Hand-over note, visit to the regional vocational training authority.

They are putting out a framework tender for a six-axis industrial robot arm for handling lessons and light production. Each comes with a pedestal and a ring tool. Volume is 500 a year. Trainees stand near it, and teachers must look after it themselves.

What they need:
- Load 10 kg, its centre up to 100 mm beyond the tool flange and 50 mm off its axis.
- Reach 1,500 mm from the base's turning axis to the wrist centre; 300° of turn at the base.
- 150°/s on the first three axes, 350°/s on the wrist axes. Repeatability ±0.1 mm.
- Wrist and forearm must enter 250 mm square openings, 500 mm deep.
- Robot 220 kg at most, because of the centres' hoists; pedestal 95 kg. They are moved separately, through 800 mm doors.
- If power fails, the arm stays where it is.
- After a motor change, teachers reset zero without measuring equipment.
- Two shifts a day, indoors, with dust and oil mist. It is wiped down, never hosed.
- ISO 10218-1 applies.

What it must fit:
- Floor anchors: M16 on a 480 mm square. The robot's foot stands 500 mm above the floor, level with the lesson tables.
- Tool flange: ISO 9409-1-50-4-M6.
- Their control cabinets: six 200 V AC servo axes, with one 37-pole power plug and one 26-pole signal plug, both MIL-DTL-5015 shell 28.
- Lesson towers: the ring is 150 mm outside and 96 mm long, with 100 mm free between flange and ring. A 250 N push by hand must not bend it.

We are a foundry and machine works. Our line-boring head stops short of 150 mm bores, so larger seats in line need another way.

The designer's answer:

## What the load asks of each axis

The load's centre lies up to 218 mm beyond the wrist centre and 50 mm off axis, a lever of 224 mm. That is 98 N × 0.224 m = 22 N m on J4 and J5, and 98 × 0.05 = 5 N m on J6.

For the larger axes I estimate the elbow housing at 13 kg, forearm 15, wrist and tool 7 and lower arm 18. With the arm level, J2 holds 45 kg × 9.81 × 0.65 m plus about 57 N m for the arm and link, 344 N m in all. J3 holds about 230 N m. At full reach the moving mass has about 105 kg m² about J1. Reaching 150°/s in 0.25 s takes 105 × 10.5 = 1,100 N m.

## Keeping the third motor off the elbow

A motor and reducer at the elbow weigh 17 kg and add 17 × 9.81 × 0.65 = 108 N m to J2, almost a third more. I put them at the shoulder and drive the elbow by a crank and link. Both levers are 135 mm and both long sides 650 mm, so they form a parallelogram.

The price is range. Near its flat positions the link's lever vanishes, so the crank works from 30° to 155° to the arm. With 800 mm from elbow to wrist along the forearm and a 125 mm rise, the wrist reaches 1,667 mm from J1 at 155°.

The J3 motor stands on the turret, so it turns with the sum of J2 and J3. With both at 150°/s the same way, that is 300°/s. Through 121:1 the motor's 5,000 rpm would stop at 248, so J3 may have at most 5,000 × 6 / 300 = 100:1. I take the next usual step, 81:1.

## Two drives facing each other

J2 and J3 use the same 1.8 kW motor and the same size of cycloidal reducer, one in each cheek of the turret. J2's is 121:1 and gives 550 N m rated and 1,500 peak. J3's is 81:1, cleared for 300°/s, and gives 550 × 81 / 121 = 368 N m rated, against 230 to hold, and three times that, 1,100, at peak. The two look alike, so the ratio on each is read before it is fitted. The motors end 354 mm from the middle, so the robot is 708 mm wide.

The reducer seats are 160 mm, too large for our line-boring head. They are ground in one holding. A 6212 ball bearing joins crank and arm and returns the link's force. I estimate 21 kN at J3's peak against 36 static, a factor of 1.7; the 1,500 N m of a 121:1 reducer would bring 29 kN.

## A link that passes the hub

At 155° the link's lever is 135 × sin 25° = 57 mm. J3's peak puts 1,100 / 0.057 = 19 kN into it, and rated torque 6.5 kN. The crank's 60 mm radius hub then overlaps the straight line between the pins, so the link bows round it. The bow costs bending: 19 kN × 52 mm on a 40 × 26 mm section, plus direct load, gives about 160 MPa. That calls for ductile iron; EN-GJS-600-3 yields at 370.

## Turning with a hollow middle

A J1 motor on the axis would leave the cables to sweep round outside. I take a hollow 36.75:1 reducer and set the motor 102 mm off axis with a 24:78 gear pair, 119:1 in all. It gives 540 N m rated and 1,600 peak.

The range is ±170°. A 20 mm dog meets a replaceable S355 bar at 174°. Drive peak is 1,600 / 0.201 = 8 kN there, about 200 MPa in the bar. A full-speed crash should bend the bar near 20 kN and spare the reducer. One of two switches trips before that.

## A forearm for a 250 mm opening

The J5 motor lies inside the forearm, behind the wrist, and drives it by a belt under a side cover. The forearm is 210 mm over the covers and 140 mm high, with no cable outside.

The 400 W J4 motor sits 107 mm beside the roll axis, which stays hollow. Gears at 24:40 over that distance need a 133 mm wheel; a toothed belt needs a 63 mm pulley. With 50:1 strain-wave units, J4 gives 39 N m rated and J5 25. J6, with 100 W and 50:1, gives 11.

A separate RB 8016 crossed-roller bearing carries the forearm. Its 2,060 N m static rating exceeds J3's whole peak of 1,100.

## Castings, plate and bar at 500 a year

The frames are hollow and carry many seats. Sand casting with cores suits them at this volume and asks for 1.2° of draft and 3 mm of stock on machined faces. Base and gear case are cast iron; turret, crank and link are ductile iron. Moving housings are A356, treated to T6 in the foundry; the lower arm has an 8 mm wall. Flat covers and brackets are laser-cut sheet, and hubs, rings and pulleys are turned.

The pedestal is welded S235 plate: 15 mm floor plate, 467 mm column and 18 mm top, 500 in all. The top is faced after welding, and a round and a diamond pin locate the robot.

The tool's stem is 14 mm S355. The push gives 250 N × 191 mm / 269 mm³ = 177 MPa at the ring's centre and 247 MPa at its far edge, below the yield strength of 355 MPa.

## Thirty-six wires to six motors

Six wires per motor, brake and earth included, fill 36 power contacts; the supply earth takes the last. A small board behind the connector plate gathers six encoders and both switches on 20 signal contacts. Its cell keeps the turn counts while the cabinet is off.

At J1 the loom winds like a clock spring on a drum under the deck. It loops round the shoulder in a hose, climbs the hollow arm, twists along J4 and winds again at J5. A separate wrist loom plugs in at the elbow.

## Building, hoisting and setting zero

The J1 unit is built first, then arm with crank and link, shoulder drives, elbow, and the finished forearm. Looms go in before the covers, and the robot is then set on its pedestal. It hangs on four eyes, two at the back of the turret and two on top of the cheeks; on the rear pair alone it overturns. So all four stay in, and the front rings stand in line with the arm, which clears them by 15 mm. Both rating plates, still blank in the model, must say to use the four only together, under a spreader bar; its weight counts on the hoist.

J2, J3 and J5 each take a pin through two neighbouring castings at a known angle. J1 has a pointer, and J4 and J6 have marks. J1 to J3, the elbow and the link have grease nipples.

## Verdict on the tender

- **Load:** met at rest. J5 is tightest, 22 of 25 N m, with the wrist itself roughly balanced, so steady work at that lever is to be tested. At the ring's centre, 314 mm out, J5 holds only about 8 kg, tool included.
- **Reach and turn:** met, 1,667 mm and 340°.
- **Speed:** met, with 180, 180 and 300°/s, then 430, 400 and 640. When J2 and J3 turn the same way at 150°/s each, J3's motor runs at 300 × 81 / 6 = 4,050 of its 5,000 rpm.
- **Repeatability, two-shift life:** to be tested, once the life of reducers and bearings is worked out for the lessons' cycle.
- **Openings:** met with the wrist straight, 210 × 140 mm for 761 mm back from the flange. Bent square, the wrist is 277 mm long and does not pass; I must ask the buyer whether lessons need that.
- **Robot mass:** missed. Base 71, turret 116, arm 18, crank and link 18, elbow 13, forearm 15 and wrist with tool 7 make about 258 kg against 220, too much for the centres' hoists. At least 38 kg, plus as much as the spreader bar weighs, must go: base and gear case change from iron to A356, and the turret too if that falls short, its 160 mm seats then circular-milled in one holding, as A356 clogs a grinding wheel. Their stiffness and threads are to be worked out anew.
- **Pedestal mass:** met, 11.6 dm³ of steel, 91 kg.
- **Doors:** met, 708 mm, and 560 for the pedestal.
- **Power failure:** every motor has a spring-applied brake. J2 and J3 need about 2.8 N m of theirs (344 / 121 and 230 / 81); the maker's brake torque is to be checked against that, and holding is to be tested.
- **Upkeep by teachers:** open. A motor comes out with its brake, so a prop for the arm must be worked out.
- **Zero without measuring equipment:** holes are drawn on J2, J3 and J5, but their 8, 6 and 4 mm pins must still be added. J1, J4 and J6 are set by eye, and how closely is to be tested.
- **Dust and oil mist:** gaskets and seals are fitted, no IP number is claimed, and sealing is to be tested.
- **ISO 10218-1:** to be assessed with the cabinet and the guarding of trainees nearby, as crank and link can trap a hand.
- **Anchors, foot height, tool flange, supply and plugs:** sizes met, with 18 mm holes on a 480 mm square, 500 mm, four M6 on 50 mm, 200 V, and 37 and 26 poles in shell 28. The cabinets' pin order and encoder protocol are not known yet and must be requested. The flange's dowel hole carries a pin, so each tool needs a 6 mm hole for it.
- **Ring tool:** size met, with 121 mm from flange to ring and 100 mm between the screw heads and the ring's bar. The stem stays elastic; the weld is to be tested. At the ring's centre the push also puts 250 × 0.314 = 79 N m on J4 or J5, above their rated 39 and 25, so the joint may give way. This stays open: either the buyer allows it, or J5, with a peak of 56, needs a larger drive.

The shoulder hose and the J1 conduit bend tighter than they should near the ends of travel, and the J5 coil does so at its clip. Hose and conduit are wear parts. As 200 V and the earths run in these looms, the bends must be widened or the travel cut, J1 by up to 40°, and the J5 clip moved.

## Open points

The model that follows doesn't have these yet, and all hold up its release:
- lighter castings, for safety at the hoist
- wider cable bends or less travel, for safety
- hoisting text on the rating plates and a prop for the arm, for safety
- zero pins for J2, J3 and J5, for resetting after a motor change

design.py (build123d, millimetres) builds the pieces and their assembly, and ends with product, the parts list, where each made piece names the folder of its shop programs. Its other words: bodies: what moves as one, the first standing still; joins: how the copies of a body hold; joints: a tree, each at 0 in the pose drawn; loops: pins that close a linkage; couples: gears, screws, belts and cables; order: each copy with the way it comes from, and how far; show: about six seconds of the product at work; stands: false if it is held, hung or bolted down; mounted: what a wall, door or bench holds; yearly: how many are made in a year; spec: the ratings, loads, sizes and flows of such a product; drives: what moves each axis; tools: tool points with their payload; unit: two parts of one bought reducer or screw; harnesses: wires and cables with their ends, holds and runs, cut to length; tolerances: datums, sizes and fits that matter, by piece. Part 1 of 5:

FILE: design.py
"""Six-axis parallel-link robot arm, 10 kg payload, on its pedestal, with a ring tool."""

import math
from functools import cache
from typing import NamedTuple

from build123d import *


# ---------------------------------------------------------------- kinds of size
# A side is the way a face looks ("+Z"), a level its place on that axis, a spot the other two coordinates.
# An outline is a list of rounded corners (u, v, radius) and hubs.

class Hub(NamedTuple):
    """A circle that an outline wraps round."""
    u: float
    v: float
    r: float


class Holes(NamedTuple):
    """Like holes. kind: "drilled", "tapped" or "reamed"; sink: the counterbore's diameter and depth."""
    side: str
    level: float
    spots: list
    d: float
    depth: float
    kind: str = "drilled"
    blind: bool = False
    sink: tuple = (0, 0)


class Aslant(NamedTuple):
    """Holes in a face of its own, which lies at that place."""
    at: Location
    holes: Holes


class Mouth(NamedTuple):
    """A 30 degree lead-in to a bore of diameter d that an O-ring enters."""
    side: str
    level: float
    at: tuple
    d: float


class Ramp(NamedTuple):
    """The shallow lead-in of ISO 3601-2 at the mouth of the O-ring's gland round a pilot of diameter d."""
    side: str
    level: float
    at: tuple
    d: float


class Rim(NamedTuple):
    """The outer edges of the cut faces at a level and, with mouths, their larger holes, broken by EDGE_BREAK within area (u0, v0, u1, v1).
    As on a drawing, the break is only called out."""
    side: str
    level: float
    area: tuple = (-800, -800, 800, 800)
    mouths: bool = False


class Bore(NamedTuple):
    """A stepped bore, widest first: (diameter, depth) or, for a seat with a lead-in, (diameter, depth, H7)."""
    side: str
    level: float
    at: tuple
    steps: list


class Flat(NamedTuple):
    """A milled face or slot: area is (u0, v0, u1, v1, corner radius), rise the height that is cleared above it."""
    side: str
    level: float
    area: tuple
    rise: float = 4


class Spigot(NamedTuple):
    """A round boss of diameter d, milled free out to the diameter clear."""
    side: str
    level: float
    at: tuple
    d: float
    clear: float
    rise: float


class Groove(NamedTuple):
    """A face groove for an O-ring of bore d."""
    side: str
    level: float
    at: tuple
    d: float


class Turned(NamedTuple):
    """A round piece from z = 0 up: each step is (diameter, z at which it ends). taper: depth and length of a lead-in at its top."""
    outside: list
    inside: list = []
    chamfer: float = 0.5
    taper: tuple = ()


class Sheet(NamedTuple):
    """A flat piece, or the web of a bent one. holes: (diameter, spots); taps: (thread, spots)."""
    t: float
    outline: list
    holes: list = []
    taps: list = []
    windows: list = []
    flanges: list = []


class Flange(NamedTuple):
    """Bent up from the web's edge a-b, inside radius t; its sizes run along that edge and up from the underside."""
    a: tuple
    b: tuple
    outline: list
    holes: list = []
    taps: list = []
    windows: list = []


class Locator(NamedTuple):
    """A locating pin: diameter and length of its g6 head and its pressed shank, its taper, and the width of a diamond head's lands."""
    head: tuple
    shank: tuple
    taper: tuple
    land: float


class Servo(NamedTuple):
    """A housed motor: flange face on z = 0, shaft up, sockets at (x, y, z)."""
    square: float
    flange: float
    spigot: tuple
    bolts: tuple
    shaft: tuple
    body: float
    cap: tuple
    sockets: tuple


def ring(pcd, count, first=0.0, at=(0, 0)):
    return spokes(pcd, [first + 360 * k / count for k in range(count)], at)


def spokes(pcd, angles, at=(0, 0)):
    return [(at[0] + pcd / 2 * math.cos(math.radians(a)), at[1] + pcd / 2 * math.sin(math.radians(a))) for a in angles]


def grid(us, vs):
    return [(u, v) for u in us for v in vs]


def disc(r, at=(0, 0)):
    return [Hub(*at, r)]


def oblong(a, b, r):
    return [Hub(*a, r), Hub(*b, r)]


def panel(u0, v0, u1, v1, r):
    return [(u0, v0, r), (u1, v0, r), (u1, v1, r), (u0, v1, r)]


def round_area(r, at=(0, 0)):
    return (at[0] - r, at[1] - r, at[0] + r, at[1] + r, r)


def beside(seat, distance, r):
    """A corner on the face of a slanted seat, which is its middle (x, z) and the angle at which it looks."""
    return (*spokes(2 * distance, [seat[1] + 90], seat[0])[0], r)


def on_seat(seat):
    ((x, z), angle), across = seat, (0, 1, 0)
    return Plane((x, 0, z), across, Vector(1, 0, 0).rotate(Axis.Y, -angle)).location


def gland(pilot):
    """The recess for an O-ring round the root of a pilot."""
    return (pilot + 2 * GLAND_DEPTH, GLAND_W)


def gasket(outline, window, holes, t):
    return Sheet(t, outline, holes=[holes], windows=[window])


def belt_centres(length, small, large):
    """Centre distance of two pulleys, given by their teeth, under a belt of that pitch length."""
    free = length - BELT_PITCH * (small + large) / 2
    return (free + math.sqrt(free ** 2 - 2 * (BELT_PITCH * (large - small) / math.pi) ** 2)) / 4


# ---------------------------------------------------------------- general sizes
DRAFT = 1.2
STOCK = 3
LEAD_IN, EDGE_BREAK = 0.6, 0.4
PLAY, PILOT_PLAY = 0.04, 0.12  # off a spigot, and off a large pilot
PRESS = 0.04  # on a pressed pin or ring
G6 = 0.012  # off a shaft that slides in and is then clamped endwise
H6 = 0.012  # off the h6 pilots of the shoulder reducers, in H7 seats
K5, SMALL_K5 = 0.012, 0.006  # on a dowel or the journal of a ball bearing, and on a 10 mm journal
N7, P7 = 0.02, 0.036  # off the seat of the link's upper bearing, and off those of its lower one and the elbow's
END_FLOAT = 0.5  # beside a support bearing, where the reducers set the axial place
CLAMP_GAP = 0.2  # left open so that screws clamp a bearing ring
NIP = 0.02  # by which a shim is thicker than its gap
MOUTH_W = 1
MARK = (2, 1)  # a zero mark's diameter and depth
CORD, GLAND_DEPTH, GLAND_W = 2, 1.5, 3  # O-rings are squeezed 25% and fill 70% of their gland
RAMP_L, RAMP_ANGLE = 1.4, 20  # a gland's lead-in opens wider than the ring on its pilot
GASKET_T, SQUEEZED = 1, 0.85  # a flat gasket, and the share of its thickness that is left under the cover
GASKET_GAP = SQUEEZED * GASKET_T
SEAL_GRIP = 0.2  # on a lip seal's rubber case
CLIP_TAB, CLIP_BOSS_R = 2.5, 9
H7 = True
CENTRE = (0, 0)
PITCH = {2.5: 0.45, 3: 0.5, 4: 0.7, 5: 0.8, 6: 1.0, 8: 1.25, 10: 1.5, 12: 1.75, 14: 2.0, 16: 2.0}
CAP_HEAD = {2.5: (4.5, 2), 3: (5.5, 2.5), 4: (7, 3), 5: (8.5, 4), 6: (10, 5), 8: (13, 6), 10: (16, 8), 12: (18, 10)}  # ISO 4762
BUTTON_HEAD = {3: (5.7, 1.65, 2), 4: (7.6, 2.2, 2.5), 5: (9.5, 2.75, 3), 6: (10.5, 3.3, 4), 8: (14, 4.4, 5)}  # ISO 7380
HEX_HEAD = {4: (7, 2.8), 16: (24, 10)}  # ISO 4017
LARGE_BUFFER, SMALL_BUFFER, BUFFER_FOOT = (60, 30, 30), (60, 25, 20), 5  # each is met 1 degree past the range of J2 or J3
BUFFER_TAPS = Holes("+Z", 0, grid((-18, 18), (0,)), 5, 13, "tapped", True)

# ---------------------------------------------------------------- axes and pose
PEDESTAL_H = 500
SHOULDER = (-245, 675)
ARM_L = 650
CRANK_L = 135
ELBOW_RISE = 125
FOREARM_L = 800
FLANGE_DROP = 118
ARM_LEAN = 40  # back from upright
CRANK_DIP = 10  # below the forearm's line
WRIST_BEND = 88
CRANK_FOLDED, CRANK_STRETCHED = 30, 155  # from the lower arm; the J4 barrel would lie on the arm at 25
LINK_PIN = spokes(2 * CRANK_L, [-CRANK_DIP])[0]

# ---------------------------------------------------------------- pedestal
TOP_W, TOP_T, TOP_STOCK = 480, 18, 2
COLUMN_W, COLUMN_T = 375, 5
APRON_W, APRON_H = 478, 41
FLOOR_W, FLOOR_T, ANCHORS = 560, 15, 240
FOOT_BOLTS = grid((-160, 160), (-160, 160))
FLOOR_PLATE = Sheet(FLOOR_T, panel(-FLOOR_W / 2, -FLOOR_W / 2, FLOOR_W / 2, FLOOR_W / 2, 20),
                    holes=[(18, grid((-ANCHORS, ANCHORS), (-ANCHORS, ANCHORS))), (300, [CENTRE])])
FLOOR_TOOLING = Holes("+Z", FLOOR_T, ring(440, 4, 45), 8, FLOOR_T)  # within the column
TOP_PLATE = Sheet(TOP_T + TOP_STOCK, panel(-TOP_W / 2, -TOP_W / 2, TOP_W / 2, TOP_W / 2, 2), holes=[(30, [CENTRE])])
# A round pin locates the foot and a diamond pin, relieved along the line between the two, clocks it
FOOT_DOWELS, DIAMOND_TURN = [(-168, -126), (126, 168)], -45
LARGE_LOCATOR = Locator((16, 13), (8, 12), (1, 4), 3.5)  # DIN 6321
TIE_ROD_HOLES = Holes("+Z", TOP_PLATE.t, ring(260, 6), 8, TOP_PLATE.t, sink=(14, 10))  # hold the welded pedestal on the mill
TOP_PLATE_SEAT = [Flat("+Z", TOP_T, (-260, -260, 260, 260, 20)), Holes("+Z", TOP_T, FOOT_DOWELS, LARGE_LOCATOR.shank[0], TOP_T, "reamed")]
TOP_PLATE_TAPS = Holes("+Z", TOP_T, FOOT_BOLTS, 16, TOP_T, "tapped")
PLATE_HALVES = [(-FLOOR_W, -FLOOR_W, FLOOR_W, 0), (-FLOOR_W, 0, FLOOR_W, FLOOR_W)]
UNDER_RIMS = [Rim("-Z", 0, half) for half in PLATE_HALVES]
TOP_PLATE_RIMS = [Rim("+Z", TOP_T, half) for half in PLATE_HALVES]
FLOOR_PLATE_RIMS = [Rim("+Z", FLOOR_T, half, mouths=True) for half in PLATE_HALVES]
COLUMN_PLATE = Sheet(COLUMN_T, panel(0, 0, COLUMN_W - COLUMN_T, PEDESTAL_H - TOP_T - FLOOR_T, 0))
APRON_RIM = Rim("+Z", COLUMN_T)
APRON = Sheet(COLUMN_T, panel(0, 0, APRON_W - COLUMN_T, APRON_H, 0))

# ---------------------------------------------------------------- motors and belts
SERVO_1800 = Servo(130, 14, (110, 6), (145, 9), (22, 31), 120, (86, 187), ((-11, 73, -82), (11, 73, -102)))
SERVO_400 = Servo(60, 7, (50, 3), (70, 5.5), (14, 30), 122, (58, 156), ((0, 31, -24), (0, 31, -112)))
SERVO_200 = Servo(60, 7, (50, 3), (70, 5.5), (14, 30), 88, (58, 118), ((0, 42, -44), (0, 42, -78)))
SERVO_100 = Servo(40, 6, (30, 2.5), (46, 4.5), (8, 25), 72, (38, 96), ((-28, 0, -70), (0, 28, -70)))
MOTOR_PLUG_W, MOTOR_PLUG_H, PLUG_NOSE_L = 21, 12, 6
PLUG_NOSES = ([(-9, -7, 1), (9, -7, 1), (9, 3, 1), (5, 7, 1), (-9, 7, 1)],  # power and encoder: neither enters the other's socket
              [Hub(0, 0, 8), Hub(0, 8, 1.5)])
SERVO_COLLAR = (28, 12)
LARGE_KEY, SMALL_KEY = (6, 16, 3.5), (5, 10, 3)  # DIN 6885: width and height, length, depth in the shaft
KEY_AIR, SET_SCREW_L = 0.3, 5
FLAT_DEPTH = 1
BELT_PITCH, BELT_W, BELT_BACK, BELT_CORD = 5, 9, 1.7, 0.57  # HTD 5M
TOOTH_W, GROOVE_DEPTH, GROOVE_R, GROOVE_MOUTH, GROOVE_TIP_R = 3, 2.2, 1.6, 3.5, 0.45  # HTD 5M
SMALL_TEETH, LARGE_TEETH, TEETH_W = 24, 40, 11
BELT_LINE = 25.5  # from the motor's flange
J4_BELT_L, J5_BELT_L = 375, 710
J4_SPAN = belt_centres(J4_BELT_L, SMALL_TEETH, LARGE_TEETH)
J5_SPAN = belt_centres(J5_BELT_L, SMALL_TEETH, LARGE_TEETH)
SMALL_D, LARGE_D = (n * BELT_PITCH / math.pi - 2 * BELT_CORD for n in (SMALL_TEETH, LARGE_TEETH))
MOTOR_PULLEY = Turned([(28, 11), (43, 13), (SMALL_D, 24)], [(14, 24)], 0.3)
J4_PULLEY = Turned([(54, 8), (68, 10), (LARGE_D, 21)], [(38, 21)], 0.3)
J5_PULLEY = Turned([(28, 2), (LARGE_D, 13), (68, 16)], [(14, 11), (20, 16)], 0.3)
PULLEY_KEY = 5.5  # the middle of the key, from the hub's end
PULLEY_START = BELT_LINE + TEETH_W / 2 - MOTOR_PULLEY.outside[-1][1]
SLIDE_T, SLIDE_HALF, SLIDE_TRAVEL = 6, 33, 2.5
SLIDE_SLOTS = grid((-18, 18), (-41, 41))
MOTOR_SLIDE = Sheet(SLIDE_T, panel(-SLIDE_HALF, -50, SLIDE_HALF, 50, 6), holes=[(46, [CENTRE])], taps=[(5, ring(70, 4, 45))],
                    windows=[oblong((u - SLIDE_TRAVEL, v), (u + SLIDE_TRAVEL, v), 2.75) for u, v in SLIDE_SLOTS])
SLIDE_BORE = Bore("+Z", SLIDE_T, CENTRE, [(50, SLIDE_T + 0.5, H7)])

# ---------------------------------------------------------------- base (from the foot's underside)
FOOT_W, FOOT_T = 374, 22
DRUM_R, DRUM_H, DRUM_INSIDE_R = 192.5, 208, 180
FOOT_PLAN = panel(-FOOT_W / 2, -FOOT_W / 2, FOOT_W / 2, FOOT_W / 2, 27)
FOOT_BLEND = [(0, 0, 0), (DRUM_R + 14, 0, 0), (DRUM_R + 14, FOOT_T - 0.5, 0), (DRUM_R - 1, FOOT_T, 12), (DRUM_R - 2, FOOT_T + 16, 0), (0, FOOT_T + 16, 0)]
DECK_UNDER, DECK_TOP, DECK_FACE, DECK_HOLE_R, CARRIER_PAD_R, BOX_WALL = 70, 90, 91, 22, 98, 8
DECK_SINK = 8  # for screw heads and the centre tube's flange
DECK_RIBS, DECK_RIB, DECK_RIB_TOP = 8, panel(92, -6, DRUM_INSIDE_R + 5, 6, 3), 160
DECK_RIB_SLOPE = [(CARRIER_PAD_R + 2, DECK_FACE - 3), (DRUM_INSIDE_R + 4, DECK_FACE - 3), (DRUM_INSIDE_R + 4, DECK_RIB_TOP)]
# The floor closes the loom's room, and the coil of the loom glides on its liner
LEDGE_R, LEDGE_UNDER, LEDGE_TOP, BASE_FLOOR_R = 166, 6, 16, 177.5
BASE_FLOOR_TAPS = Holes("-Z", LEDGE_UNDER, ring(345, 8, 22.5), 4, LEDGE_TOP - LEDGE_UNDER, "tapped")
BASE_FLOOR = Sheet(2, disc(BASE_FLOOR_R), holes=[(4.5, BASE_FLOOR_TAPS.spots)])
GLIDE_LINER = BASE_FLOOR._replace(t=1)
BOX_HALF, BOX_H, BOX_END, BOX_PAD = 122, 178, 380, 180
BOX_PLAN = panel(100, -BOX_HALF, BOX_END + 35, BOX_HALF, 12)  # runs on into the core print
BOX_PAD_OUTLINE = panel(204, -110, 346, 110, 6)
BOX_ROOM = panel(199, -114, 368, 114, 8)
BOX_TUNNEL = panel(120, -90, 220, 90, 8)
BOX_MOUTH = panel(-97, 24, 97, 157, 8)
BOX_END_PRINT = panel(-140, -20, 140, 200, 0)
PLATE_SCREWS = grid((-107, 107), (15, 90, 165))
# The J1 stop is a tapered bar that the turret's dog meets at 174 degrees. It bears the drive's peak elastically; a crash at
# full speed bends it at about 20 kN, within the reducer's shock rating, and it is then renewed through the box
STOP_WALL, STOP_SCREWS, STOP_NECK, STOP_HALF = 191, grid((-70, -42, 42, 70), (88,)), 169, 10
STOP_BAR = Sheet(20, [(-85, 73, 4), (85, 73, 4), (85, 103, 4), (17, 103, 10), (STOP_HALF, STOP_NECK - 3, 40), (STOP_HALF, 202, 3),
                      (-STOP_HALF, 202, 3), (-STOP_HALF, STOP_NECK - 3, 40), (-17, 103, 10), (-85, 103, 4)])
STOP_HOLES = Holes("+Z", STOP_BAR.t, STOP_SCREWS, 10.5, STOP_BAR.t)
STOP_ROOM, STOP_SLOT = panel(-92, 60, 92, BOX_H - BOX_WALL, 4), (190, -46, 217, 46, 6)
SLOT_SEAL = Sheet(10, [*panel(*STOP_SLOT), *((x, y, 0) for x, y in ((STOP_SLOT[0], STOP_HALF), (STOP_WALL + STOP_BAR.t, STOP_HALF),
                                                                   (STOP_WALL + STOP_BAR.t, -STOP_HALF), (STOP_SLOT[0], -STOP_HALF)))])
FRAME_SCREWS = grid((285,), (-75, 75))
# The dog meets a roller just past 170 degrees, opens its switch by 171, and presses it 5 mm at most.
SWITCH_AT, SWITCH_REACH, SWITCH_RISE = grid((286,), (-25, 25)), 75.5, 23.5
SWITCH_HOLES = Holes("+Z", 5.5, [(-21, 11), (21, -11)], 4.5, 5.5)
SWITCH_SCREWS = [(a + u, b + v) for a, b in SWITCH_AT for u, v in SWITCH_HOLES.spots]
SWITCH_LEAD = (318, 60)
INDEX_FACE, INDEX_Z = -186, 162
INDEX_SCREWS = [(-10, INDEX_Z + 10), (10, INDEX_Z + 10)]
BASE_CLIP = Holes("+Z", 24, [(233, 22)], 5, 11, "tapped", True)
CLIP_ACCESS = Holes("+Z", BOX_PAD, BASE_CLIP.spots, 16, 12)
EARTH_HOLE, EARTH_TAG = Holes("-Z", 0, [(325, -85), (325, 85), (285, 85)], 5, BOX_WALL, "tapped"), 0.8  # supply, plate, arm
LOCK_WASHER = (5.3, 10, 0.6)  # DIN 6797 A
FOOT_HOLES = Holes("+Z", FOOT_T, FOOT_BOLTS, 17.5, FOOT_T, sink=(34, 2))
CARRIER_HOLES = Holes("-Z", DECK_UNDER, ring(136, 8, 22.5), 13.5, 28, sink=(22, DECK_SINK))
TUBE_SCREWS = ring(66, 4, 45)
BASE_TOOLING = Holes("+Z", DECK_FACE, ring(290, 8, 22.5), 8, DECK_FACE - DECK_UNDER, "tapped")  # plugged after milling
DECK_DRAIN = Holes("+Y", DRUM_R - 2, [(25, DECK_FACE + 3.5)], 6, 22)
DECK_GROOVE = Groove("+Z", DECK_TOP, CENTRE, 100)
# Old grease leaves the J1 reducer at its foot, by a channel inside the O-ring and a way through the deck to a plug in the far side
GREASE_CHANNEL = Flat("+Z", DECK_TOP - 3, (-4, 19, 4, 47, 4), 7)
GREASE_WELL = Flat("+Z", GREASE_CHANNEL.level - 6, (-4, 35, *GREASE_CHANNEL.area[2:]), 6)
GREASE_OUTLET = Holes("+Y", DRUM_R - 1.5, [(0, (DECK_UNDER + DECK_TOP) / 2)], 14, 16, "tapped", True)
GREASE_WAY = GREASE_OUTLET._replace(d=12, depth=144, kind="drilled")
BASE_CUTS = [
    Flat("-Z", 0, (-225, -225, 415, 225, 40)),
    Bore("-Z", DECK_UNDER, CENTRE, [(82, DECK_SINK), (49, DECK_SINK + 4)]),
    Mouth("-Z", DECK_UNDER + DECK_SINK, CENTRE, 50),
    Bore("-Z", 0, CENTRE, [(2 * BASE_FLOOR_R + 1, LEDGE_UNDER), (2 * LEDGE_R, LEDGE_TOP + 1)]),
    BASE_FLOOR_TAPS,
    Holes("-Z", 0, FOOT_DOWELS, *LARGE_LOCATOR.head, "reamed", True),
    CARRIER_HOLES,
    Holes("-Z", DECK_UNDER + DECK_SINK, TUBE_SCREWS, 4, 8, "tapped", True),
    EARTH_HOLE,
    Flat("+Z", DRUM_H, round_area(215)),
    Flat("+Z", BOX_PAD, (194, -135, 370, 135, 20)),
    Flat("+Z", DECK_TOP + 4, round_area(108)),
    Bore("+Z", DECK_TOP + 4, CENTRE, [(170, 4, H7), (50, 19, H7)]),
    DECK_GROOVE,
    GREASE_CHANNEL,
    GREASE_WELL,
    Flat("+Z", INDEX_Z, (-55, INDEX_FACE - 20, 55, INDEX_FACE, 10), 50),
    FOOT_HOLES,
    Flat("+Z", STOP_NECK, STOP_SLOT, 15),
    CLIP_ACCESS,
    Holes("+Z", BOX_PAD, FRAME_SCREWS, 5, 12, "tapped"),
    Holes("+Z", BOX_PAD, SWITCH_SCREWS, 4, 12, "tapped"),
    Holes("+Z", BOX_PAD, [SWITCH_LEAD], 16, 12),
]
BASE_RIMS = [Rim("-Z", 0), Rim("+Z", DRUM_H), Rim("+Z", BOX_PAD)]
BASE_JIG = [Holes("+X", BOX_END, PLATE_SCREWS, 5, 16, "tapped"), Holes("-Y", INDEX_FACE, INDEX_SCREWS, 4, 9, "tapped"),
            Holes("+X", STOP_WALL, STOP_SCREWS, 10, 17, "tapped", True), BASE_CLIP, DECK_DRAIN, GREASE_WAY, GREASE_OUTLET]
CENTRE_TUBE = Turned([(80, 5), (50 - PLAY, 9), (46.8, 11.8), (50 - PLAY, 152)], [(40, 152)], 1, (2, 5))
TUBE_SEAL = (50, 65, 8)
CENTRE_TUBE_HOLES = Holes("-Z", 0, TUBE_SCREWS, 4.5, 5)
INDEX_BLOCK, INDEX_T = (-18, INDEX_Z, 18, INDEX_Z + 24), 20
INDEX_HOLES = Holes("+Z", INDEX_T, INDEX_SCREWS, 4.5, INDEX_T, sink=(8, 6))
INDEX_NOTCH = Flat("+Z", INDEX_T - 1, (-1, INDEX_Z + 12, 1, INDEX_Z + 27, 1), 1)

SOCKET_AT = [(-55, 60), (55, 60)]  # power, signal
SOCKET_BOLTS = grid((-19.85, 19.85), (-19.85, 19.85))  # MIL-DTL-5015 shell 28
SHELL_D, SHELL_PITCH = 44.45, 1.41  # 1 3/4-18 UNS
SOCKET_FLANGE, SOCKET_BACK, PLUG_SEAT = (50.8, 3), 13, 8  # the sockets are wired on the bench and go into the plate from behind
SOCKET_HOLES = Holes("-Z", 0, SOCKET_BOLTS, 3.7, SOCKET_FLANGE[1])
SOCKET_SHELL = Turned([(SHELL_D, SOCKET_BACK + 26)])
PLUG = Turned([(50, 32), (46, 40), (60, 52), (52, 58), (58, 72), (48, 78), (54, 94)], [(SHELL_D, 18), (0, 94)], 1)
PLUG_MOUTH = Holes("+Z", 94, [CENTRE], 37, 40)
PLATE_EARTH = (5, 70)
BOARD_L, BOARD_W, BOARD_T, BOARD_Z, PILLAR_H = 180, 56, 1.6, 125, 10
BOARD_HOLES = Holes("+Z", BOARD_T, grid((-85, 0, 85), (-23, 23)), 3.2, BOARD_T)
CELL_AT = (-72, -10)
CELL_HOLES = Holes("+Z", BOARD_T, [(CELL_AT[0] + u, CELL_AT[1]) for u in (10.4, 27.4)], 3.2, BOARD_T)  # CR123 holder
CONNECTOR_PLATE = Sheet(3, panel(-117, 3, 117, 176, 6), holes=[(5.5, PLATE_SCREWS), (45, SOCKET_AT)],
                        taps=[(3, [(a + u, b + v) for a, b in SOCKET_AT for u, v in SOCKET_BOLTS]),
                              (3, [(u, BOARD_Z + v) for u, v in BOARD_HOLES.spots]), (5, [PLATE_EARTH])])
PLATE_GASKET = gasket(CONNECTOR_PLATE.outline, BOX_MOUTH, CONNECTOR_PLATE.holes[0], 2 * GASKET_T)

HOOD_FRONT, HOOD_BACK, HOOD_HALF, HOOD_H = 250, 342, 110, 122
HOOD_SCREW, HOOD_TOP_SCREWS = (297, 17), grid((HOOD_BACK - 11,), (-98, 98))
SWITCH_FRAME = Sheet(3, panel(HOOD_FRONT + 6, -102, HOOD_BACK - 2, 102, 0), holes=[(5.5, FRAME_SCREWS), (23, [SWITCH_LEAD]), (4.8, SWITCH_SCREWS)], flanges=[
    Flange((277, -102), (317, -102), panel(0, 6, 40, 28, 0), taps=[(3, [(20, 17)])]),
    Flange((317, 102), (277, 102), panel(0, 6, 40, 28, 0), taps=[(3, [(20, 17)])]),
    Flange((HOOD_FRONT + 6, 102), (HOOD_FRONT + 6, -102), panel(-4, 6, 208, 118, 0), windows=[panel(30, 22, 174, 110, 3)])])
SWITCH_HOOD = Sheet(2, panel(HOOD_FRONT, 4 - HOOD_HALF, HOOD_BACK, HOOD_HALF - 4, 0), holes=[(3.4, HOOD_TOP_SCREWS)], flanges=[
    Flange((HOOD_FRONT, -106), (HOOD_BACK, -106), panel(0, 4, 92, HOOD_H - 1, 0), holes=[(4, [(47, HOOD_H - 17)])]),
    Flange((HOOD_BACK, 106), (HOOD_FRONT, 106), panel(0, 4, 92, HOOD_H - 1, 0), holes=[(4, [(45, HOOD_H - 17)])])])
HOOD_PANEL = Sheet(2, panel(-106, 1, 106, HOOD_H - 6, 0), flanges=[
    Flange((106, HOOD_H - 6), (-106, HOOD_H - 6), panel(0, 4, 212, 17, 0), taps=[(3, [(106 + y, HOOD_BACK - x) for x, y in HOOD_TOP_SCREWS])])])

# ---------------------------------------------------------------- J1 drive
J1_REDUCTION = 36.75
GEAR_MODULE, PINION_TEETH, WHEEL_TEETH, BACKLASH = 2, 24, 78, 0.08
J1_MOTOR = (GEAR_MODULE * (PINION_TEETH + WHEEL_TEETH) / 2, 0)
CASE_UNDER, CASE_PARTING, CASE_TOP, CASE_R, CASE_HUB_R, CASE_FLANGE = 162, 204, 212, 176, 130, 195
GEAR_ROOM_R, GEAR_ROOM_TOP, PINION_ROOM, PINION_WALL = 86, 202, 58, 8
J1_CASE_BOLTS = ring(233, 14, 180 / 14)[1:-1]
TURRET_BOLTS = ring(320, 12, 15)[1:-1]
# A round pin locates the turret on the gear case and a diamond pin clocks it; each pair of holes is reamed in one set-up
TURRET_DOWELS, DOWEL_POSITION, SEAT_DATUM = ring(320, 2, 90), 0.05, (-170, 0)
WHEEL_SCREWS = ring(78, 6)
J1_CARRIER = Turned([(170 - PILOT_PLAY, 62)], [(56, 38), (70, 62)])
J1_CARRIER_TAPS = Holes("-Z", 0, CARRIER_HOLES.spots, 12, 22, "tapped", True)
J1_PILOT = 199
J1_CASE, J1_CASE_Z = Turned([(J1_PILOT, 42), (250, 64), (J1_PILOT - PILOT_PLAY, 72)], [(170, 55), (70, 66), (170, 72)]), 98
J1_CASE_HOLES = Holes("-Z", 42, J1_CASE_BOLTS, 11, 22)
J1_INPUT, J1_INPUT_Z = Turned([(69.9, 36), (92, 52), (62, 58)], [(54, 58)]), 130
J1_INPUT_TAPS = Holes("+Z", 52, WHEEL_SCREWS, 5, 12, "tapped", True)
J1_WHEEL = Turned([(GEAR_MODULE * (WHEEL_TEETH + 2), 16)], [(62, 16)])
J1_WHEEL_HOLES = Holes("+Z", 16, WHEEL_SCREWS, 5.5, 16, sink=(10, 6))
J1_WHEEL_PULLERS = Holes("+Z", 16, ring(120, 4, 45), 8, 16, "tapped")
J1_PINION = Turned([(GEAR_MODULE * (PINION_TEETH + 2), 20)], [(22, 20)])
PINION_WASHER = Turned([(30, 2.5)], [(8.4, 2.5)], 0.2)
TURRET_HOLES = Holes("-Z", CASE_FLANGE, TURRET_BOLTS, 11, 17, sink=(20, 2))
CASE_TOOLING = Holes("+Z", CASE_TOP - 6, spokes(304, (60, 120, 240, 300)), 8, 12)
CASE_NIPPLE, CASE_VENT = (Holes("+Z", CASE_TOP, [(0, y)], 6, 11, "tapped") for y in (-70, 70))
# The loom tube turns with the turret, inside the centre tube, and carries the loom untwisted down to a drum under the deck.
# There its conduit winds and unwinds like a clock spring.
LOOM_TUBE_D, LOOM_BORE, LOOM_TUBE_FIT = 35, 30, 35.2  # drawn tube 35 x 2.5
TUBE_CAP = Turned([(88, 6), (64, 28)], [(54, 15), (LOOM_TUBE_FIT, 28)])
TUBE_CAP_HOLES = Holes("+Z", 6, spokes(78, (75, 180, 285)), 4.5, 6)
TUBE_CAP_FLAT = Flat("-Z", 7, (35, -40, 60, 40, 6), 8)  # clears the J1 motor
LOOM_DRUM_D, LOOM_DRUM_Z, LOOM_DRUM_WEB = 102, 9, 46
LOOM_TUBE_L = CASE_TOP + TUBE_CAP.outside[-1][1] - LOOM_DRUM_Z - LOOM_DRUM_WEB
LOOM_DRUM = Turned([(LOOM_DRUM_D, 55), (52, 61)], [(LOOM_DRUM_D - 6, LOOM_DRUM_WEB), (LOOM_TUBE_FIT, 61)], 1)
LOOM_DRUM_GATE = Flat("-Z", LOOM_DRUM_WEB, (-9, -70, 70, -12, 8), LOOM_DRUM_WEB)
PEG_SIDES, PEG_Z = (("-X", -1), ("+Y", 1)), 4.5  # two set screws in the drum stand as pegs in the tube's wall
LOOM_TUBE_HOLES = [Holes(side, k * LOOM_TUBE_D / 2, [(0, PEG_Z)], 4.1, 4) for side, k in PEG_SIDES]
LOOM_DRUM_TAPS = [Holes(side, k * LOOM_DRUM_D / 2, [(0, LOOM_DRUM_WEB + PEG_Z)], 4, 35, "tapped", sink=(5, 25.5)) for side, k in PEG_SIDES]
LOOM_DRUM_CLIP = Holes("-Z", LOOM_DRUM_WEB, [(0, -43)], 5, 9, "tapped")
GEAR_CASE_CUTS = [
    Flat("+Z", CASE_TOP, round_area(CASE_R + 15)),
    Bore("+Z", CASE_TOP, CENTRE, [(65, 8, H7), (56, 12)]),
    Bore("+Z", CASE_TOP, J1_MOTOR, [gland(110), (110, 6.5, H7), (PINION_ROOM, 41)]),
    Ramp("+Z", CASE_TOP, J1_MOTOR, SERVO_1800.spigot[0]),
    Holes("+Z", CASE_TOP, ring(145, 4, 45, J1_MOTOR), 8, 18, "tapped"),
    Holes("+Z", CASE_TOP, TURRET_DOWELS, *LARGE_LOCATOR.shank, "reamed", True),
    Holes("+Z", CASE_TOP, TUBE_CAP_HOLES.spots, 4, 11, "tapped"),
    CASE_NIPPLE,
    CASE_VENT,
    Flat("-Z", CASE_UNDER, round_area(CASE_HUB_R + 15)),
    Bore("-Z", CASE_UNDER, CENTRE, [gland(J1_PILOT), (J1_PILOT, 10, H7)]),
    Ramp("-Z", CASE_UNDER, CENTRE, J1_PILOT),
    Holes("-Z", CASE_UNDER, J1_CASE_BOLTS, 10, 22, "tapped", True),
    TURRET_HOLES,
]

# ---------------------------------------------------------------- turret (from the foot's underside)
SKIRT_R, SKIRT_TOP, TURRET_WALL, TURRET_FLOOR, CORE_FOOT = 212, 328, 8, 230, 170
FLOOR_OPENINGS = [disc(140), panel(0, -90, 128, 90, 8), panel(0, -70, 172, 70, 8)]  # for the loom and the J1 motor
SKIRT = [(0, 200, 0), (SKIRT_R, 200, 0), (SKIRT_R, SKIRT_TOP, 3), (0, SKIRT_TOP + 25, 0)]
CHEEK_IN, CHEEK_OUT, CHEEK_R, SILL_Z = 107, 160, 107, 385
CHEEK_ROOT, CHEEK_TOP, CHEEK_SWEEP = 322, 800, 0.85  # the round front leans forward by CHEEK_SWEEP to 1
CHEEK = [Hub(*SHOULDER, CHEEK_R), (-158, 781, 12), (-158, 742, 10), (-120, 650, 40), (-106, 610, 8), (-49, 607, 12),
         (-49, 542, 15), (116, 366, 10), (154, 366, 15), (225, 290, 12), (-204, 290, 12), (-234, SILL_Z, 80), (-288, 483, 300)]
CHEEK_POCKET = [(-322, 594, 12), (-60, 594, 12), (-60, 537, 15), (128, 327, 5), (166, 327, 15), (205, 290, 12),
                (-192, 290, 12), (-224, SILL_Z + 4, 80), (-278, 488, 300)]
CHEEK_GAP = panel(-420, -CHEEK_IN, 260, CHEEK_IN, 0)
MOTOR_WELL = [(0, -CHEEK_IN, 0), (168, -CHEEK_IN, 5), (196, -45, 60), (196, 45, 60), (168, CHEEK_IN, 5), (0, CHEEK_IN, 0)]
CHEEK_FLARE = [(183, 280), (174, 545), (CHEEK_OUT, 568), (CHEEK_OUT, CHEEK_TOP + 10)]  # half width at each height
CHEEK_PADS, CHEEK_PAD_Z, CHEEK_PAD_R, CHEEK_PAD_FACE = (-117, -24), (393, 455), 13, 183
CHEEK_CLIP, CHEEK_CLIP_FACE = (CHEEK_PADS[0], CHEEK_PAD_Z[1]), 166
CHEEK_LUG, CHEEK_LUG_R = (-303, 762), 15
J2_ZERO_R, J2_ZERO_ANGLE = 110, 124  # a pin through the lug enters the arm's heel when the arm leans 34 degrees forward
CHEEK_DATUM = 777.5  # flats on which it stands for milling
LEAD_HOLE, LEAD_HOLE_R = (-218, 514), 23
EYE_AT, EYE_SEAT, EYE_TURN = grid((134,), (-130, 130)), 360, 65
HATCH_PAD, HATCH_FACE, HATCH_WINDOW = panel(-104, 217, 104, 334, 10), 213, panel(-72, 254, 72, 308, 12)
HATCH_SCREWS = grid((-92, 92), (233, 317))
HATCH_TOOLING = grid((-70, -30, 30, 70), (243,)) + grid((-84, 84), (266, 298))  # under the covers
POINTER_SCREWS = grid((-6, 6), (236,))
RATING_PINS, DRIVE_PIN = grid((-45, 45), (253, 303)), (2, 3)  # ISO 8746
RATING_PLATE = Sheet(1, panel(-49, 249, 49, 307, 2), holes=[(2.5, RATING_PINS)])
FRONT_PAD, FRONT_PAD_HALF = panel(-SKIRT_R - 3, CASE_TOP - 5, -200, 318, 4), 14
TURRET_COVER = Sheet(2, [(-98, 226, 3), (-14, 226, 0), (-14, 245, 1), (14, 245, 1), (14, 226, 0), (98, 226, 3), (98, 324, 3), (-98, 324, 3)],
                     holes=[(4.5, HATCH_SCREWS), (DRIVE_PIN[0], RATING_PINS)])
POINTER = Sheet(3, [(-12, 229, 1), (-2, 229, 0), (0, 226, 0), (2, 229, 0), (12, 229, 1), (12, 243, 1), (-12, 243, 1)],
                holes=[(3.4, POINTER_SCREWS)])
DOG_HOLE = Holes("-Z", CASE_TOP, [(-202, 0)], 20, 34, "reamed", True)
DOG = Turned([(DOG_HOLE.d + PRESS, DOG_HOLE.depth + 22)], chamfer=1)
REDUCER_SEAT, REDUCER_PILOT, REDUCER_BOLTS = 121, 160, (175, 16, 11.25)  # the two pilot seats are finished in line, in one holding
BOTH_SIDES = (("-Y", -1), ("+Y", 1))
TURRET_TOOLING = [Holes("-Z", CASE_TOP + 6, spokes(300, (157, 180, 203)) + grid((142,), (-78, 78)) + grid((183,), (-25, 25)), 8, 12),
                  *(Holes(s, k * CHEEK_PAD_FACE, grid(CHEEK_PADS, CHEEK_PAD_Z), 5, 17, "tapped") for s, k in BOTH_SIDES),
                  *(Holes(s, k * HATCH_FACE, HATCH_TOOLING, 8, 29) for s, k in BOTH_SIDES)]
TURRET_CUTS = [
    Flat("-Z", CASE_TOP, round_area(SKIRT_R + 12), 9),
    Holes("-Z", CASE_TOP, TURRET_BOLTS, 10, 19, "tapped"),
    Holes("-Z", CASE_TOP, TURRET_DOWELS, LARGE_LOCATOR.head[0], TURRET_FLOOR - CASE_TOP + 1, "reamed"),
    DOG_HOLE,
    *(cut for s, k in BOTH_SIDES for cut in (
        Bore(s, k * CHEEK_OUT, SHOULDER, [(198, CHEEK_OUT - REDUCER_SEAT, H7), (REDUCER_PILOT, CHEEK_OUT - CHEEK_IN + 1, H7)]),
        Holes(s, k * REDUCER_SEAT, ring(*REDUCER_BOLTS, SHOULDER), 8, 17, "tapped"),
        Holes(s, k * HATCH_FACE, HATCH_SCREWS, 4, 9, "tapped", True))),
    Holes("-Y", -HATCH_FACE, POINTER_SCREWS, 3, 11, "tapped"),
    Holes("+Y", CHEEK_OUT, spokes(2 * J2_ZERO_R, [J2_ZERO_ANGLE], SHOULDER), 8, 56, "reamed"),
    *(Flat(s, k * (CHEEK_IN - 1), (-325, CHEEK_DATUM, -150, CHEEK_DATUM + 20, 10), 57) for s, k in BOTH_SIDES),
    *(Flat(s, k * (CHEEK_IN - 1), (110, EYE_SEAT, 175, EYE_SEAT + 24, 8), 78) for s, k in BOTH_SIDES),
]
SKIRT_RIM = Rim("-Z", CASE_TOP)
SILL_SEAT, SILL_RIB, SILL_LUG_HALF = ((-196.5, 400.5), 156), panel(-245, 369, -168, SILL_Z, 4), 34
SILL_LUG = [beside(SILL_SEAT, -20, 4), beside(SILL_SEAT, 28, 2), (-169, 375, 2), (-176, 412, 6)]
HEEL_SEAT = (-105, 85, 617.5)
HEEL_SHELF, HEEL_SHELF_EDGE = panel(-140, 582, -70, HEEL_SEAT[2], 4), 68
TURRET_BUFFERS = [Aslant(at, BUFFER_TAPS) for at in (on_seat(SILL_SEAT), Pos(*HEEL_SEAT))]
EYE_HOLES = Holes("+Z", EYE_SEAT, EYE_AT, 12, 23, "tapped", True)
# The robot is hoisted on four legs from a spreader bar. The front eyes stay in the tops of the cheeks, with their rings in line with the arm
FRONT_EYE_HOLES = Holes("+Z", CHEEK_DATUM, grid((-175,), (-133, 133)), 12, 21, "tapped", True)
EYE_BOLT = (12, 20, 30, 10, 54, 12)  # DIN 580 M12: thread, its length, collar, its height, ring, its thickness
BRACKET_Y = 12
BRACKET_CLIPS = [(-18, 262), (-68, 314)]
CABLE_BRACKET = Sheet(3, [(-95, CASE_TOP + 6, 0), (-45, CASE_TOP + 6, 0), (-45, 240, 8), (10, 250, 6), (10, 274, 6),
                          (-40, 284, 10), (-40, 345, 6), (-85, 345, 6)], taps=[(5, BRACKET_CLIPS)],
                      flanges=[Flange((-95, CASE_TOP + 6), (-45, CASE_TOP + 6), panel(0, 6, 50, 36, 0), holes=[(6.6, [(20, 24), (40, 24)])])])
BRACKET_HOLES = Holes("+Z", CASE_TOP, [(-75, BRACKET_Y - 21), (-55, BRACKET_Y - 21)], 6, 10, "tapped")

# ---------------------------------------------------------------- shoulder drives (outward from the reducer's output face)
J2_REDUCTION, J3_REDUCTION, OUTPUT_FACE = 121, 81, 100  # the J3 motor turns with the sum of J2 and J3
OUTPUT_D, OUTPUT_BORE = 134, 40
SHOULDER_OUTPUT = Turned([(OUTPUT_D - PILOT_PLAY, 49)], [(OUTPUT_BORE, 49)])
# A ground ring, pressed into a bored seat, centres arm or crank in the H7 bore of the reducer's output; the output's rim is free
CENTRING_SEAT = (44, 8)
CENTRING_RING = Turned([(CENTRING_SEAT[0] + PRESS, CENTRING_SEAT[1] - 0.2), (OUTPUT_BORE - H6, 15)], [(32, 15)], 0.8)
OUTPUT_RECESS = [(OUTPUT_D + 1, 3), (CENTRING_SEAT[0], 3 + CENTRING_SEAT[1], H7)]
OUTPUT_HOLES = Holes("+Z", 49, ring(92, 6), 13, 49, sink=(19, 13))
SHOULDER_CASE, SHOULDER_CASE_Z = Turned([(REDUCER_PILOT - H6, 15), (190, 37), (REDUCER_PILOT - H6, 43)], [(OUTPUT_D, 43)]), 6
SHOULDER_CASE_HOLES = Holes("+Z", 37, ring(*REDUCER_BOLTS), 9, 22)
INPUT_GEAR = Turned([(39.9, 24), (22, 42)], [(22, 20), (9, 36), (15, 42)])
PLATE_SEAT, PLATE_T = 143, 24
# The reducer's pilot alone centres the plate and its motor; the plate's rim is free in the cheek.
MOTOR_PLATE = Turned([(198 - PILOT_PLAY, PLATE_T)], [gland(REDUCER_PILOT), (REDUCER_PILOT, 7), (110, PLATE_T - GLAND_W), (gland(110)[0], PLATE_T)])
PLATE_HOLES = Holes("+Z", PLATE_T, ring(*REDUCER_BOLTS), 9, PLATE_T, sink=(14, 8.5))
NIPPLE_HOLE = Holes("+Z", PLATE_T, [(-74, 0)], 6, 18, "tapped")  # the grease passes through the reducer to a vent in arm or crank
CRANK_GROOVE, ARM_GROOVE = (Groove(s, k * OUTPUT_FACE, CENTRE, 118) for s, k in BOTH_SIDES)
MOTOR_TAPS = Holes("+Z", PLATE_T, ring(SERVO_1800.bolts[0], 4, 45), 8, 18, "tapped")

# ---------------------------------------------------------------- lower arm (x to the elbow, z to the front)
ARM_HALF, ARM_WALL, ARM_EDGE = 54, 8, 13
ARM = [Hub(0, 7, 98), (70, 114, 300), (215, 115, 900), (410, 103, 1200), (555, 82, 500), Hub(ARM_L, 0, 51),
       (560, -30, 400), (450, -12, 600), (320, -11, 800), (190, -28, 500), (90, -47, 20)]
ARM_HUB_R, ARM_HUB_FACE, ARM_HUB_ROOM = 105, 103, 74
ARM_MOUTH = [(8, 135, 8), (-140, 135, 8), (-140, -135, 8), (85, -135, 8), (60, -20, 8), (8, 60, 8)]
ARM_SLOT = oblong((55, -8), (112, -8), 20)
# A bulkhead closes the box at the root of the fork and carries the two J3 buffers
FOLD_SEAT, STRETCH_SEAT, FORK_HALF = ((557.5, 54), 24), ((503.5, -3), -66), 36
ARM_FORK = [beside(STRETCH_SEAT, -16, 3), (489, -90, 8), (730, -90, 8), (730, 118, 8), beside(FOLD_SEAT, 70, 8),
            beside(FOLD_SEAT, -20, 6), beside(STRETCH_SEAT, 20, 20)]
ARM_ROOM_END, ARM_ROOM_BLEND = [(-160, -150, 30), (388, -150, 30), (578, 160, 30), (-160, 160, 30)], 22
ARM_WINDOW = [(470, 0, 5), (494, 14, 12), (521, 14, 6), (532, -4, 5), (590, 30, 5), (578, 51, 5), (560, 39, 6), (512, 39, 8), (494, 64, 5)]  # rounded for the loom
ARM_BUFFERS = [Aslant(on_seat(seat), BUFFER_TAPS) for seat in (FOLD_SEAT, STRETCH_SEAT)]
ARM_HEEL, ARM_HEEL_FACE = [(85, -26, 8), (172, -26, 8), (172, -6, 8), (75, 58, 8)], 101  # meets the rear J2 buffer
J3_ZERO_R, J3_ZERO_ARM, J3_ZERO_TONGUE = 66, 135, 160  # a pin passes through fork and tongue with the crank at 35 degrees
EAR_R, EAR_FACE = 50, 66
EAR_GUSSET, EAR_GUSSET_FACE = [Hub(596, 12, 35), Hub(ARM_L, 0, 46)], 60
ARM_PADS, ARM_PAD_Z, ARM_PAD_R, ARM_PAD_FACE = (260, 351), (19, 71), 12, 59
ARM_BUTTON, ARM_BUTTON_R = (168, 0), 22
ARM_STOP, ARM_STOP_HALF = [(205, 100, 4), (222, 126, 5), (250, 126, 5), (256, 100, 4)], 24
ARM_STUDS, ARM_STUD_R, ARM_STUD_HALF = [(190, -26), (247, -18), (364, -10)], 9, 44
HAND_HOLES, HAND_HOLE_R = [(308, 46), (432, 44)], 32
ARM_HATCH_FACE, ARM_HATCH = ARM_HALF + 2, oblong((275, 48), HAND_HOLES[1], 46)
ARM_HATCH_SCREWS = [(236, 48), (305, 87), (385, 84), (472, 43), (385, 6), (305, 7)]
ARM_COVER = Sheet(2, ARM_HATCH, holes=[(4.5, ARM_HATCH_SCREWS)])
ARM_CLIPS = Holes("+Y", -24, [(311, 49), (440, 42), (424, 64)], 5, 11, "tapped", True)  # two clips and the earth screw
ARM_BOND = Holes("+Y", -32, [(318, 26)], 5, 11, "tapped", True)  # for the bond to the elbow housing
ARM_VENT = Holes("-Y", ARM_HUB_ROOM, [CENTRE], 6, 22, "tapped")
CRANK_BEARING, CRANK_BEARING_FACE = (60, 110, 22), -56  # 6212
# Cylindrical rollers put no thrust on the ears of the fork. The rib of each outer ring lies toward its cap, and the tight seat takes up the clearance
ELBOW_BEARING, ELBOW_BEARING_Y = (30, 55, 19), 43  # NCF 3006 C2
ELBOW_SEAT = ELBOW_BEARING[1] - P7
BEARING_BOSS_R, BEARING_BOSS_TOP, BEARING_CORE_R, EAR_CORE_R = 66, -28, 48, 25

# Grease passes from the cap through the bearing to a vent before the seal. The seal's lip points outward and lifts if the vent is left shut
ELBOW_SEAL = (40, 55, 6)
EAR_VENTS = Holes("+X", ARM_L + EAR_R + 1, grid((-ELBOW_BEARING_Y, ELBOW_BEARING_Y), (0,)), 6, 10, "tapped", True)
EAR_VENT_WAYS = EAR_VENTS._replace(d=3, depth=25, kind="drilled", blind=False)
ELBOW_SHIM = (45, 55, 1)  # DIN 988, picked from 0.5 to 1.5 to take up the end play
ELBOW_CAP = Turned([(ELBOW_SEAT - PLAY, 3), (96, 10), (68, 13)], [(47, 7.5), (0, 13)], 0.8)  # bedded on flange sealant
ELBOW_CAP_HOLES = Holes("+Z", 10, ring(82, 8, 22.5), 4.5, 7, sink=(8, 2))
ELBOW_CAP_CUTS = [ELBOW_CAP_HOLES, Holes("+Z", 13, [CENTRE], 6, 6, "tapped")]
ARM_CUTS = [
    Flat("+Y", ARM_HUB_FACE, round_area(ARM_HUB_R + 10)),
    Bore("+Y", ARM_HUB_FACE, CENTRE, OUTPUT_RECESS),
    ARM_GROOVE,
    Holes("+Y", OUTPUT_FACE, OUTPUT_HOLES.spots, 12, 27, "tapped"),
    Holes("+Y", ARM_HEEL_FACE, [(J2_ZERO_R, 0)], 8, 12, "reamed", True),
    Holes("+Y", ARM_HALF, spokes(2 * J3_ZERO_R, [J3_ZERO_ARM], (ARM_L, 0)), 6, ARM_HALF - FORK_HALF + 1, "reamed"),
    Flat("+Y", ARM_HATCH_FACE, (210, -20, 495, 115, 32)),
    Holes("+Y", ARM_HATCH_FACE, ARM_HATCH_SCREWS, 4, 10, "tapped"),
    *(cut for s, k in BOTH_SIDES for cut in (
        Flat(s, k * EAR_FACE, round_area(EAR_R + 12, (ARM_L, 0))),
        Bore(s, k * EAR_FACE, (ARM_L, 0), [(ELBOW_SEAT, EAR_FACE - FORK_HALF + 1, H7)]),
        Holes(s, k * EAR_FACE, ring(82, 8, 22.5, (ARM_L, 0)), 4, 13, "tapped", True))),
    Flat("-Y", CRANK_BEARING_FACE, round_area(70)),
    Bore("-Y", CRANK_BEARING_FACE, CENTRE, [(CRANK_BEARING[1], CRANK_BEARING[2] + END_FLOAT, H7), (101, CRANK_BEARING[2] + 8)]),
]
ARM_RIMS = [Rim("+Y", ARM_HUB_FACE, mouths=True), Rim("+Y", ARM_HATCH_FACE, mouths=True), Rim("-Y", CRANK_BEARING_FACE),
            *(Rim(s, k * EAR_FACE) for s, k in BOTH_SIDES)]
ARM_PAD_HOLES = Holes("-Y", -ARM_PAD_FACE, grid(ARM_PADS, ARM_PAD_Z), 6, 13, "tapped")
ARM_TOOLING = Holes("+Y", ARM_HATCH_FACE + STOCK, ARM_PAD_HOLES.spots, 16, 14)  # the fixture screws pass
ARM_FRONT_HOLES = [Holes("+Z", 115, [(162, -20)], 6, 10, "tapped"), Holes("+Z", ARM_HUB_R + 1, [(-6, 48)], 6, 15, "tapped")]
ARM_JIG = [ARM_CLIPS, ARM_BOND, *ARM_FRONT_HOLES, ARM_VENT, EAR_VENT_WAYS, EAR_VENTS, *ARM_BUFFERS]

# ---------------------------------------------------------------- crank and link
CRANK_PARTING, CRANK_HALF, CRANK_HUB_R, CRANK_HUB_FACE = -95, 8, 60, -59
CRANK_PIN = (CRANK_L, 0)
CRANK = [Hub(0, 0, 106), Hub(*CRANK_PIN, 36)]
# The link carries 6.5 kN at rated and 19 kN at peak torque. Both its bearings lie in its own plane: the upper one locates it,
# the lower one floats on a journal that is cast on the crank
PIN_BEARING, JOURNAL_BEARING, RING_SETBACK = (25, 47, 30), (35, 55, 21), 0.5  # SL04 5005 PP and NA 4907 2RS
JOURNAL_ROOT, JOURNAL_END, JOURNAL_BOSS_R = -82.5, -62, 25
JOURNAL_TAP = Holes("+Y", JOURNAL_END, [CRANK_PIN], 10, 18, "tapped", True)
JOURNAL_WASHER = Turned([(44, 4)], [(10.5, 4)], 0.3)
CRANK_END, CRANK_SHOULDER_R = CRANK_BEARING_FACE + CRANK_BEARING[2], 36
CRANK_VENT = Holes("+Y", CRANK_END, [CENTRE], 6, 26, "tapped")
CRANK_TOOLING = Holes("+Y", CRANK_PARTING + CRANK_HALF, ring(172, 3), 8, 17)
CRANK_CUTS = [
    Bore("-Y", CRANK_PARTING - CRANK_HALF, CENTRE, [*OUTPUT_RECESS, (36, 44)]),
    CRANK_GROOVE,
    Holes("-Y", -OUTPUT_FACE, OUTPUT_HOLES.spots, 12, 27, "tapped", True),
    Flat("+Y", CRANK_END, round_area(42)),
    Spigot("+Y", CRANK_BEARING_FACE, CENTRE, CRANK_BEARING[0] + K5, 85, CRANK_BEARING[2]),
    CRANK_VENT,
    Flat("+Y", JOURNAL_END, round_area(32, CRANK_PIN)),
    Spigot("+Y", JOURNAL_ROOT, CRANK_PIN, JOURNAL_BEARING[0] + K5, 68, JOURNAL_END - JOURNAL_ROOT),
    JOURNAL_TAP,
]
LINK_PARTING, LINK_HALF, LINK_EYES, LINK_EYE_FACE = -72, 13, (37, 30), -50
LINK_FACE = LINK_PARTING - LINK_HALF
LINK = [Hub(0, 0, LINK_EYES[0]), (105, -15, 250), (195, -35, 350), (420, -19, 1500), (530, -5, 500), Hub(ARM_L, 0, LINK_EYES[1]),
        (450, -59, 1200), (330, -71, 1200), (185, -73, 400)]
LINK_CUTS = [
    Bore("+Y", LINK_PARTING + LINK_HALF, CENTRE, [(50, 4)]),
    Bore("+Y", LINK_EYE_FACE, (ARM_L, 0), [(40, 4)]),
    Bore("-Y", LINK_FACE, CENTRE, [(JOURNAL_BEARING[1] - P7, 23, H7)]),
    Bore("-Y", LINK_FACE, (ARM_L, 0), [(PIN_BEARING[1] - N7, 32.5, H7)]),
]
LINK_TOOLING = Holes("-Y", LINK_FACE, [(50, -14), (100, -33), (600, -5)], 5, 2 * LINK_HALF)  # clamping holes
LINK_NIPPLE = Holes("-X", -LINK_EYES[0], [(LINK_PARTING, 0)], 6, 10, "tapped")
PIN_HEAD, PIN_NUT_SEAT = 3, 93
HEX_SOCKET, SOCKET_PILOT = (14, 5), (14.2, 6)  # a key holds link pin and elbow shaft here while their lock nuts are turned
PIN = Turned([(46.4, PIN_HEAD), (PIN_BEARING[0] - G6, PIN_NUT_SEAT - 1), (13.6, 95), (16, 114)], [SOCKET_PILOT, (0, 114)])
PIN_THREAD, PIN_NUT, PIN_WASHER = (16, 1.5, 95, 114), (16, 24, 13), (17, 40, 6)
PIN_GREASE_WAY = [Holes("-Z", SOCKET_PILOT[1], [CENTRE], 6, 12, "tapped", True), Holes("+X", PIN_BEARING[0] / 2, [(0, PIN_HEAD + PIN_BEARING[2] / 2)], 2.5, 11)]
PIN_SPACER = Turned([(38, 4)], [(PIN_BEARING[0] + 0.1, 4)], 0.3)

# ---------------------------------------------------------------- elbow housing (from the elbow axis)
J4_AXIS = (0, ELBOW_RISE)
J4_MOTOR = (-J4_SPAN, ELBOW_RISE)
J4_CAP_AT = (J4_MOTOR[0] - 6, ELBOW_RISE)
HOUSING_HALF, HOUSING_WALL, TONGUE_HALF, TONGUE_ROOM = 56, 6, 31, 17
HOUSING_FACE, BARREL_R = -120, 73
HOUSING = [(-75, 199, 14), (10, 201, 30), (152, 163, 30), (188, 122, 20), (188, 88, 20), (150, 42, 20), (150, 16, 14),
           (72, 16, 14), (42, 60, 25), (-75, 60, 14)]
TONGUE = [(-112, 85, 8), (-108, 54, 8), Hub(0, 0, 42), (74, -14, 12), Hub(*LINK_PIN, 37), (160, 60, 10), (150, 85, 8)]
# The loom's way runs over a boss that is cast through the tongue. A hood shuts it off from the housing's room, which the loom enters by a grommet
PIVOT_BOSS_R, WAY_END, WAY_ROOF, WAY_HOLE, WAY_HOLE_D = 23, 80, 79, (2, 64), 18
TONGUE_WAY = [(-66, 38, 8), (-120, -10, 8), (-60, -90, 8), (70, -70, 8), (64, 0, 8), (WAY_END, 30, 8), (WAY_END, WAY_ROOF, 4), (-40, WAY_ROOF, 8), (-45, 56, 8)]
WAY_HOOD = panel(-51, 10, WAY_END + HOUSING_WALL, WAY_ROOF + HOUSING_WALL, 6)
BELT_CASE, BELT_CASE_END, BELT_ROOM = panel(-91, 60, -43, 190, 14), 160, panel(-81, 68, -56, 182, 8)
INDEX_LUG = panel(-84, 190, -62, 208, 4)
CAP_SEAT, SLIDE_SEAT, TONGUE_FACE, LUG_FACE, LUG_R = -86, -48, 33, -48, 26
HOUSING_HATCH = [(5, 84, 10), (80, 84, 10), (95, 52, 10), (124, 52, 10), (160, 105, 12), (135, 140, 12), (5, 172, 10)]
HOUSING_HATCH_FACE = HOUSING_HALF + 2
HOUSING_HATCH_SCREWS = [(-3, 92), (-3, 165), (80, 162), (158, 122), (110, 44)]
HOUSING_COVER = Sheet(2, [(-10, 72, 12), (70, 72, 10), (86, 36, 12), (131, 36, 12), (176, 105, 20), (144, 153, 20), (-10, 190, 12)],
                      holes=[(4.5, HOUSING_HATCH_SCREWS)])
HOUSING_GASKET = gasket(HOUSING_COVER.outline, HOUSING_HATCH, HOUSING_COVER.holes[0], GASKET_T)
BLANKING_SCREWS = [(8, 120), (82, 120), (140, 136), (162, 99), (133, 66)]
BLANKING_PLATE = Sheet(2, [(0, 98, 8), (108, 98, 6), (110, 70, 6), (135, 52, 8), (173, 90, 12), (171, 120, 12), (146, 145, 12), (0, 143, 8)],
                       holes=[(4.5, BLANKING_SCREWS)])  # closes the tooling holes behind the J4 motor
BLANKING_GASKET = BLANKING_PLATE._replace(t=GASKET_T)
BLANKING_PAD, BLANKING_TAPS = Flat("-Y", -HOUSING_HATCH_FACE, (-12, 40, 185, 158, 10)), Holes("-Y", -HOUSING_HATCH_FACE, BLANKING_SCREWS, 4, 9, "tapped")
HOUSING_EARTHS = Holes("+Y", -32, [(130, 92), (72, 98)], 5, 11, "tapped", True)  # from the lower arm, and on to the forearm
HOUSING_CLIPS = Holes("+Y", -6, [(100, 79), (70, 138.5)], 5, 11, "tapped", True)
HOUSING_TOOLING = Holes("-Y", -HOUSING_HATCH_FACE - STOCK, grid((20, 45, 120), (108, 132)), 6, 12)  # behind the motor
J4_LEAD_HOLE = (116, 44)
GUARD_X = -52  # keeps fingers and the loom off the J4 belt; the loom lifts out through its slot
GUARD_RIBS = [panel(GUARD_X - 2, low, GUARD_X + 4, high, 2) for low, high in ((61, 80), (170, 199))]
GUARD_TAPS = Holes("+Y", HOUSING_WALL - HOUSING_HALF, grid((18, 33), (120,)), 4, HOUSING_WALL + 2, "tapped")
